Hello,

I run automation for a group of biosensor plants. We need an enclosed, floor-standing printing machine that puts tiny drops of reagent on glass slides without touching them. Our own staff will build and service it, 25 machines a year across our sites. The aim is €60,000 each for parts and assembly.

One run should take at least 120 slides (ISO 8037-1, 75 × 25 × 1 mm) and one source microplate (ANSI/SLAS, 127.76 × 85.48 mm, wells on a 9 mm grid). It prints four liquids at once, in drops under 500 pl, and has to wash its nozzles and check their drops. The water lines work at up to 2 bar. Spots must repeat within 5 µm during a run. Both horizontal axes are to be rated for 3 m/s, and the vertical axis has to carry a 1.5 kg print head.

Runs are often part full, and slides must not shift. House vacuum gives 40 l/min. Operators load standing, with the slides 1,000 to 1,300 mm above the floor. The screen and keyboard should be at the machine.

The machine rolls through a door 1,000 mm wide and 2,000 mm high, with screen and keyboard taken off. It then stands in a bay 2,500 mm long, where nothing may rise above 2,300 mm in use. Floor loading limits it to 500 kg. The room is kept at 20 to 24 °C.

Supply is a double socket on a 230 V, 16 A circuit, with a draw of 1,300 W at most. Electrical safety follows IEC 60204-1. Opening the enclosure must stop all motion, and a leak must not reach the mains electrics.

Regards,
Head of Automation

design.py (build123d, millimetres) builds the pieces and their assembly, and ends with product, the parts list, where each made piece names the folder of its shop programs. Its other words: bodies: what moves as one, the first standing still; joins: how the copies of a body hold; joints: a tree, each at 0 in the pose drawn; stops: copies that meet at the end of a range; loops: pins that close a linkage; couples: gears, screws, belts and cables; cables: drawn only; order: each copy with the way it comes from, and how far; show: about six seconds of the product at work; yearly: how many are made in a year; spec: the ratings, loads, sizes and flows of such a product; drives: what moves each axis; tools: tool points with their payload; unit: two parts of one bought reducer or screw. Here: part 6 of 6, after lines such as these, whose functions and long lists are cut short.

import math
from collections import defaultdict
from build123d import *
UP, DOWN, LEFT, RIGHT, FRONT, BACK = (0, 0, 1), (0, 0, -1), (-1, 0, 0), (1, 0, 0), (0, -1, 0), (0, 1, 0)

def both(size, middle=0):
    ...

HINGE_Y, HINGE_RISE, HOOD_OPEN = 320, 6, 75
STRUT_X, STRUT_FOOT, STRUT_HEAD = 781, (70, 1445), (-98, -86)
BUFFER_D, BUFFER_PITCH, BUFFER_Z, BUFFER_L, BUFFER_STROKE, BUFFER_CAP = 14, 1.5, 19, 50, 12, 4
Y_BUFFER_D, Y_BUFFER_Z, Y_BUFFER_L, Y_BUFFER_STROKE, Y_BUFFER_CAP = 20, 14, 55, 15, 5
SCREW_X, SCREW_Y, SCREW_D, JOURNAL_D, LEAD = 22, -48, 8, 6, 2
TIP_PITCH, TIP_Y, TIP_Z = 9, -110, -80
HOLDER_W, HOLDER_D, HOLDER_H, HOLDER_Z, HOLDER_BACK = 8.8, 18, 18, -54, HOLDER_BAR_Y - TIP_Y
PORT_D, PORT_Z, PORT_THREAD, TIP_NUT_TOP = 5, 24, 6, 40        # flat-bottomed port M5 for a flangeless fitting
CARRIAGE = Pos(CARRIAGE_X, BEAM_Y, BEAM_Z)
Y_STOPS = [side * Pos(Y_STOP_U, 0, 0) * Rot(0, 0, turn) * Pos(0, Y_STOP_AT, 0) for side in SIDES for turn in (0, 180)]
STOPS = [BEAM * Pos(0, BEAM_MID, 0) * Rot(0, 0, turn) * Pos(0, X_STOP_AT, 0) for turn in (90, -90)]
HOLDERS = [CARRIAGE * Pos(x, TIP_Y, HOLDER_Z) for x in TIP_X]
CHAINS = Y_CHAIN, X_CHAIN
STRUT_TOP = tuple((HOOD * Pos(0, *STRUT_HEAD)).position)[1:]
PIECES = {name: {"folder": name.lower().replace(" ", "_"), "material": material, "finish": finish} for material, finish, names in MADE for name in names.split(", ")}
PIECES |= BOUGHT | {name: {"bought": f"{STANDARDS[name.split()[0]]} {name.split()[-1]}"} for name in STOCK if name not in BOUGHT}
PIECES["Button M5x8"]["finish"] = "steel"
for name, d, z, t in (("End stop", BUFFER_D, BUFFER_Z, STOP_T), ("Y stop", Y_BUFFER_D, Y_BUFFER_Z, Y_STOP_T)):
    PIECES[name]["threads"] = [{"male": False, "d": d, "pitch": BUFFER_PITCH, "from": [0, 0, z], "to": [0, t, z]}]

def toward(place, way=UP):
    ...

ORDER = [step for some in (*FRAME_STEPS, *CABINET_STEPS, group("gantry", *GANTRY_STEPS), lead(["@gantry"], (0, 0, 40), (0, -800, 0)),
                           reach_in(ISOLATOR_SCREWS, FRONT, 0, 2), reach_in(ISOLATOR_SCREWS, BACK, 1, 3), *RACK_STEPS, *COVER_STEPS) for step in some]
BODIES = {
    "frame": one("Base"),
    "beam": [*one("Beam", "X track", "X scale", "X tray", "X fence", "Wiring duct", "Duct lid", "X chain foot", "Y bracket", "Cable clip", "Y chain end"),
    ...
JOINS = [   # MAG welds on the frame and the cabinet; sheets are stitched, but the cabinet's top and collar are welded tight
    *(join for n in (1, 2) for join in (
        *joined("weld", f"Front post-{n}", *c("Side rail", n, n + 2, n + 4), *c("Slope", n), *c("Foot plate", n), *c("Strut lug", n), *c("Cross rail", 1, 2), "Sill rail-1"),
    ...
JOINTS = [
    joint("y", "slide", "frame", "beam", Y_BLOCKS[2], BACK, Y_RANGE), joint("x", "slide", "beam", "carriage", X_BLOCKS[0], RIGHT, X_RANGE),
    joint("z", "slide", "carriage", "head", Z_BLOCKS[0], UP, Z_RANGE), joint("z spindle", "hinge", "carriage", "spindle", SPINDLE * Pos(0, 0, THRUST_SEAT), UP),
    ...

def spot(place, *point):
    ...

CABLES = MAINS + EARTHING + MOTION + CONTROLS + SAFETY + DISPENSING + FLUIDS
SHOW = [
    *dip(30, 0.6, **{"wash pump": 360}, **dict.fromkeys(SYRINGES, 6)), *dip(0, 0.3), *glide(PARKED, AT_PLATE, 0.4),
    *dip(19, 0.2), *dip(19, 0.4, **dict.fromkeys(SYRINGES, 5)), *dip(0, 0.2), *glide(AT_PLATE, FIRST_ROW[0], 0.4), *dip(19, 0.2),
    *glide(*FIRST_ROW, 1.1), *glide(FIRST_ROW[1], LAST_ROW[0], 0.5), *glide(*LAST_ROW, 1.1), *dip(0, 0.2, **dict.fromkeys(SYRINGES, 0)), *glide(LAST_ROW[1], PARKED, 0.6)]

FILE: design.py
product = {
    "name": "Piezo arrayer with linear-motor gantry",
    "yearly": 25,
    "pieces": PIECES,
    "bodies": BODIES,
    "joins": JOINS,
    "joints": JOINTS,
    "loops": [{"between": [f"strut tube {n}", "hood"], "at": [x, *STRUT_TOP], "axis": list(RIGHT)} for n, x in enumerate(both(STRUT_X), 1)]
    + [{"between": [chain.body(chain.count - 1), body], "at": list(spot(chain.end, 0, chain.width / 2, chain.height / 2)), "axis": list(toward(chain.at, BACK))}
       for chain, body in zip(CHAINS, ("beam", "carriage"))],
    "couples": [{"follows": "z spindle", "drive": "z", "ratio": -360 / LEAD, "between": ["Ball screw-1", "Ball nut-1"], "unit": True}],
    "stops": [{"joint": "hood", "at": HOOD_OPEN, "between": ["Hood bar-1", "Front post-1"]}, {"joint": "hood", "at": 0, "between": ["Strut rod-1", "Strut tube-1"]}],
    "drives": [
        {"joint": "y", "by": ["Y track-2", "Coil-2"], "rated": 150, "peak": 450, "speed": 3000},
        {"joint": "x", "by": ["X track-1", "Coil-3"], "rated": 75, "peak": 225, "speed": 3000},
        {"joint": "z", "by": ["Z motor-1", "Z rotor-1"], "rated": 500, "peak": 1500, "speed": 100, "brake": True},   # 0.2 N m on a lead of 2, at 80 %
        *({"joint": f"syringe {n}", "by": [f"Pump drive-{n}", f"Plunger-{n}"], "rated": 70, "peak": 100, "speed": 30} for n in (1, 2, 3, 4)),
        {"joint": "wash pump", "by": ["Wash pump-1", "Wash rotor-1"], "rated": 0.1, "peak": 0.2, "speed": 1200}],
    "tools": [{"on": "Holder bar-1", "at": list((CARRIAGE * Pos(0, TIP_Y, TIP_Z)).position), "payload_kg": 1.5}],
    "cables": CABLES,
    "order": ORDER,
    "show": SHOW,
    "spec": {"grams": 450000, "volts": 230, "watts": 1300,
             "loads": [{"on": "Y stop-1", "newtons": 9000, "way": list(toward(Y_STOPS[0], BACK)), "at": list(spot(Y_STOPS[0], 0, 0, Y_BUFFER_Z))},
                       {"on": "End stop-1", "newtons": 4200, "way": list(toward(STOPS[0], BACK)), "at": list(spot(STOPS[0], 0, 0, BUFFER_Z))}],
             "flows": [{"of": "water", "bar": 2, "in": list(spot(HOLDERS[0], 0, 0, TIP_NUT_TOP - 1)), "out": list(spot(HOLDERS[0], 0, 0, TIP_Z - HOLDER_Z + 0.2)), "bore": 0.08}]},
}
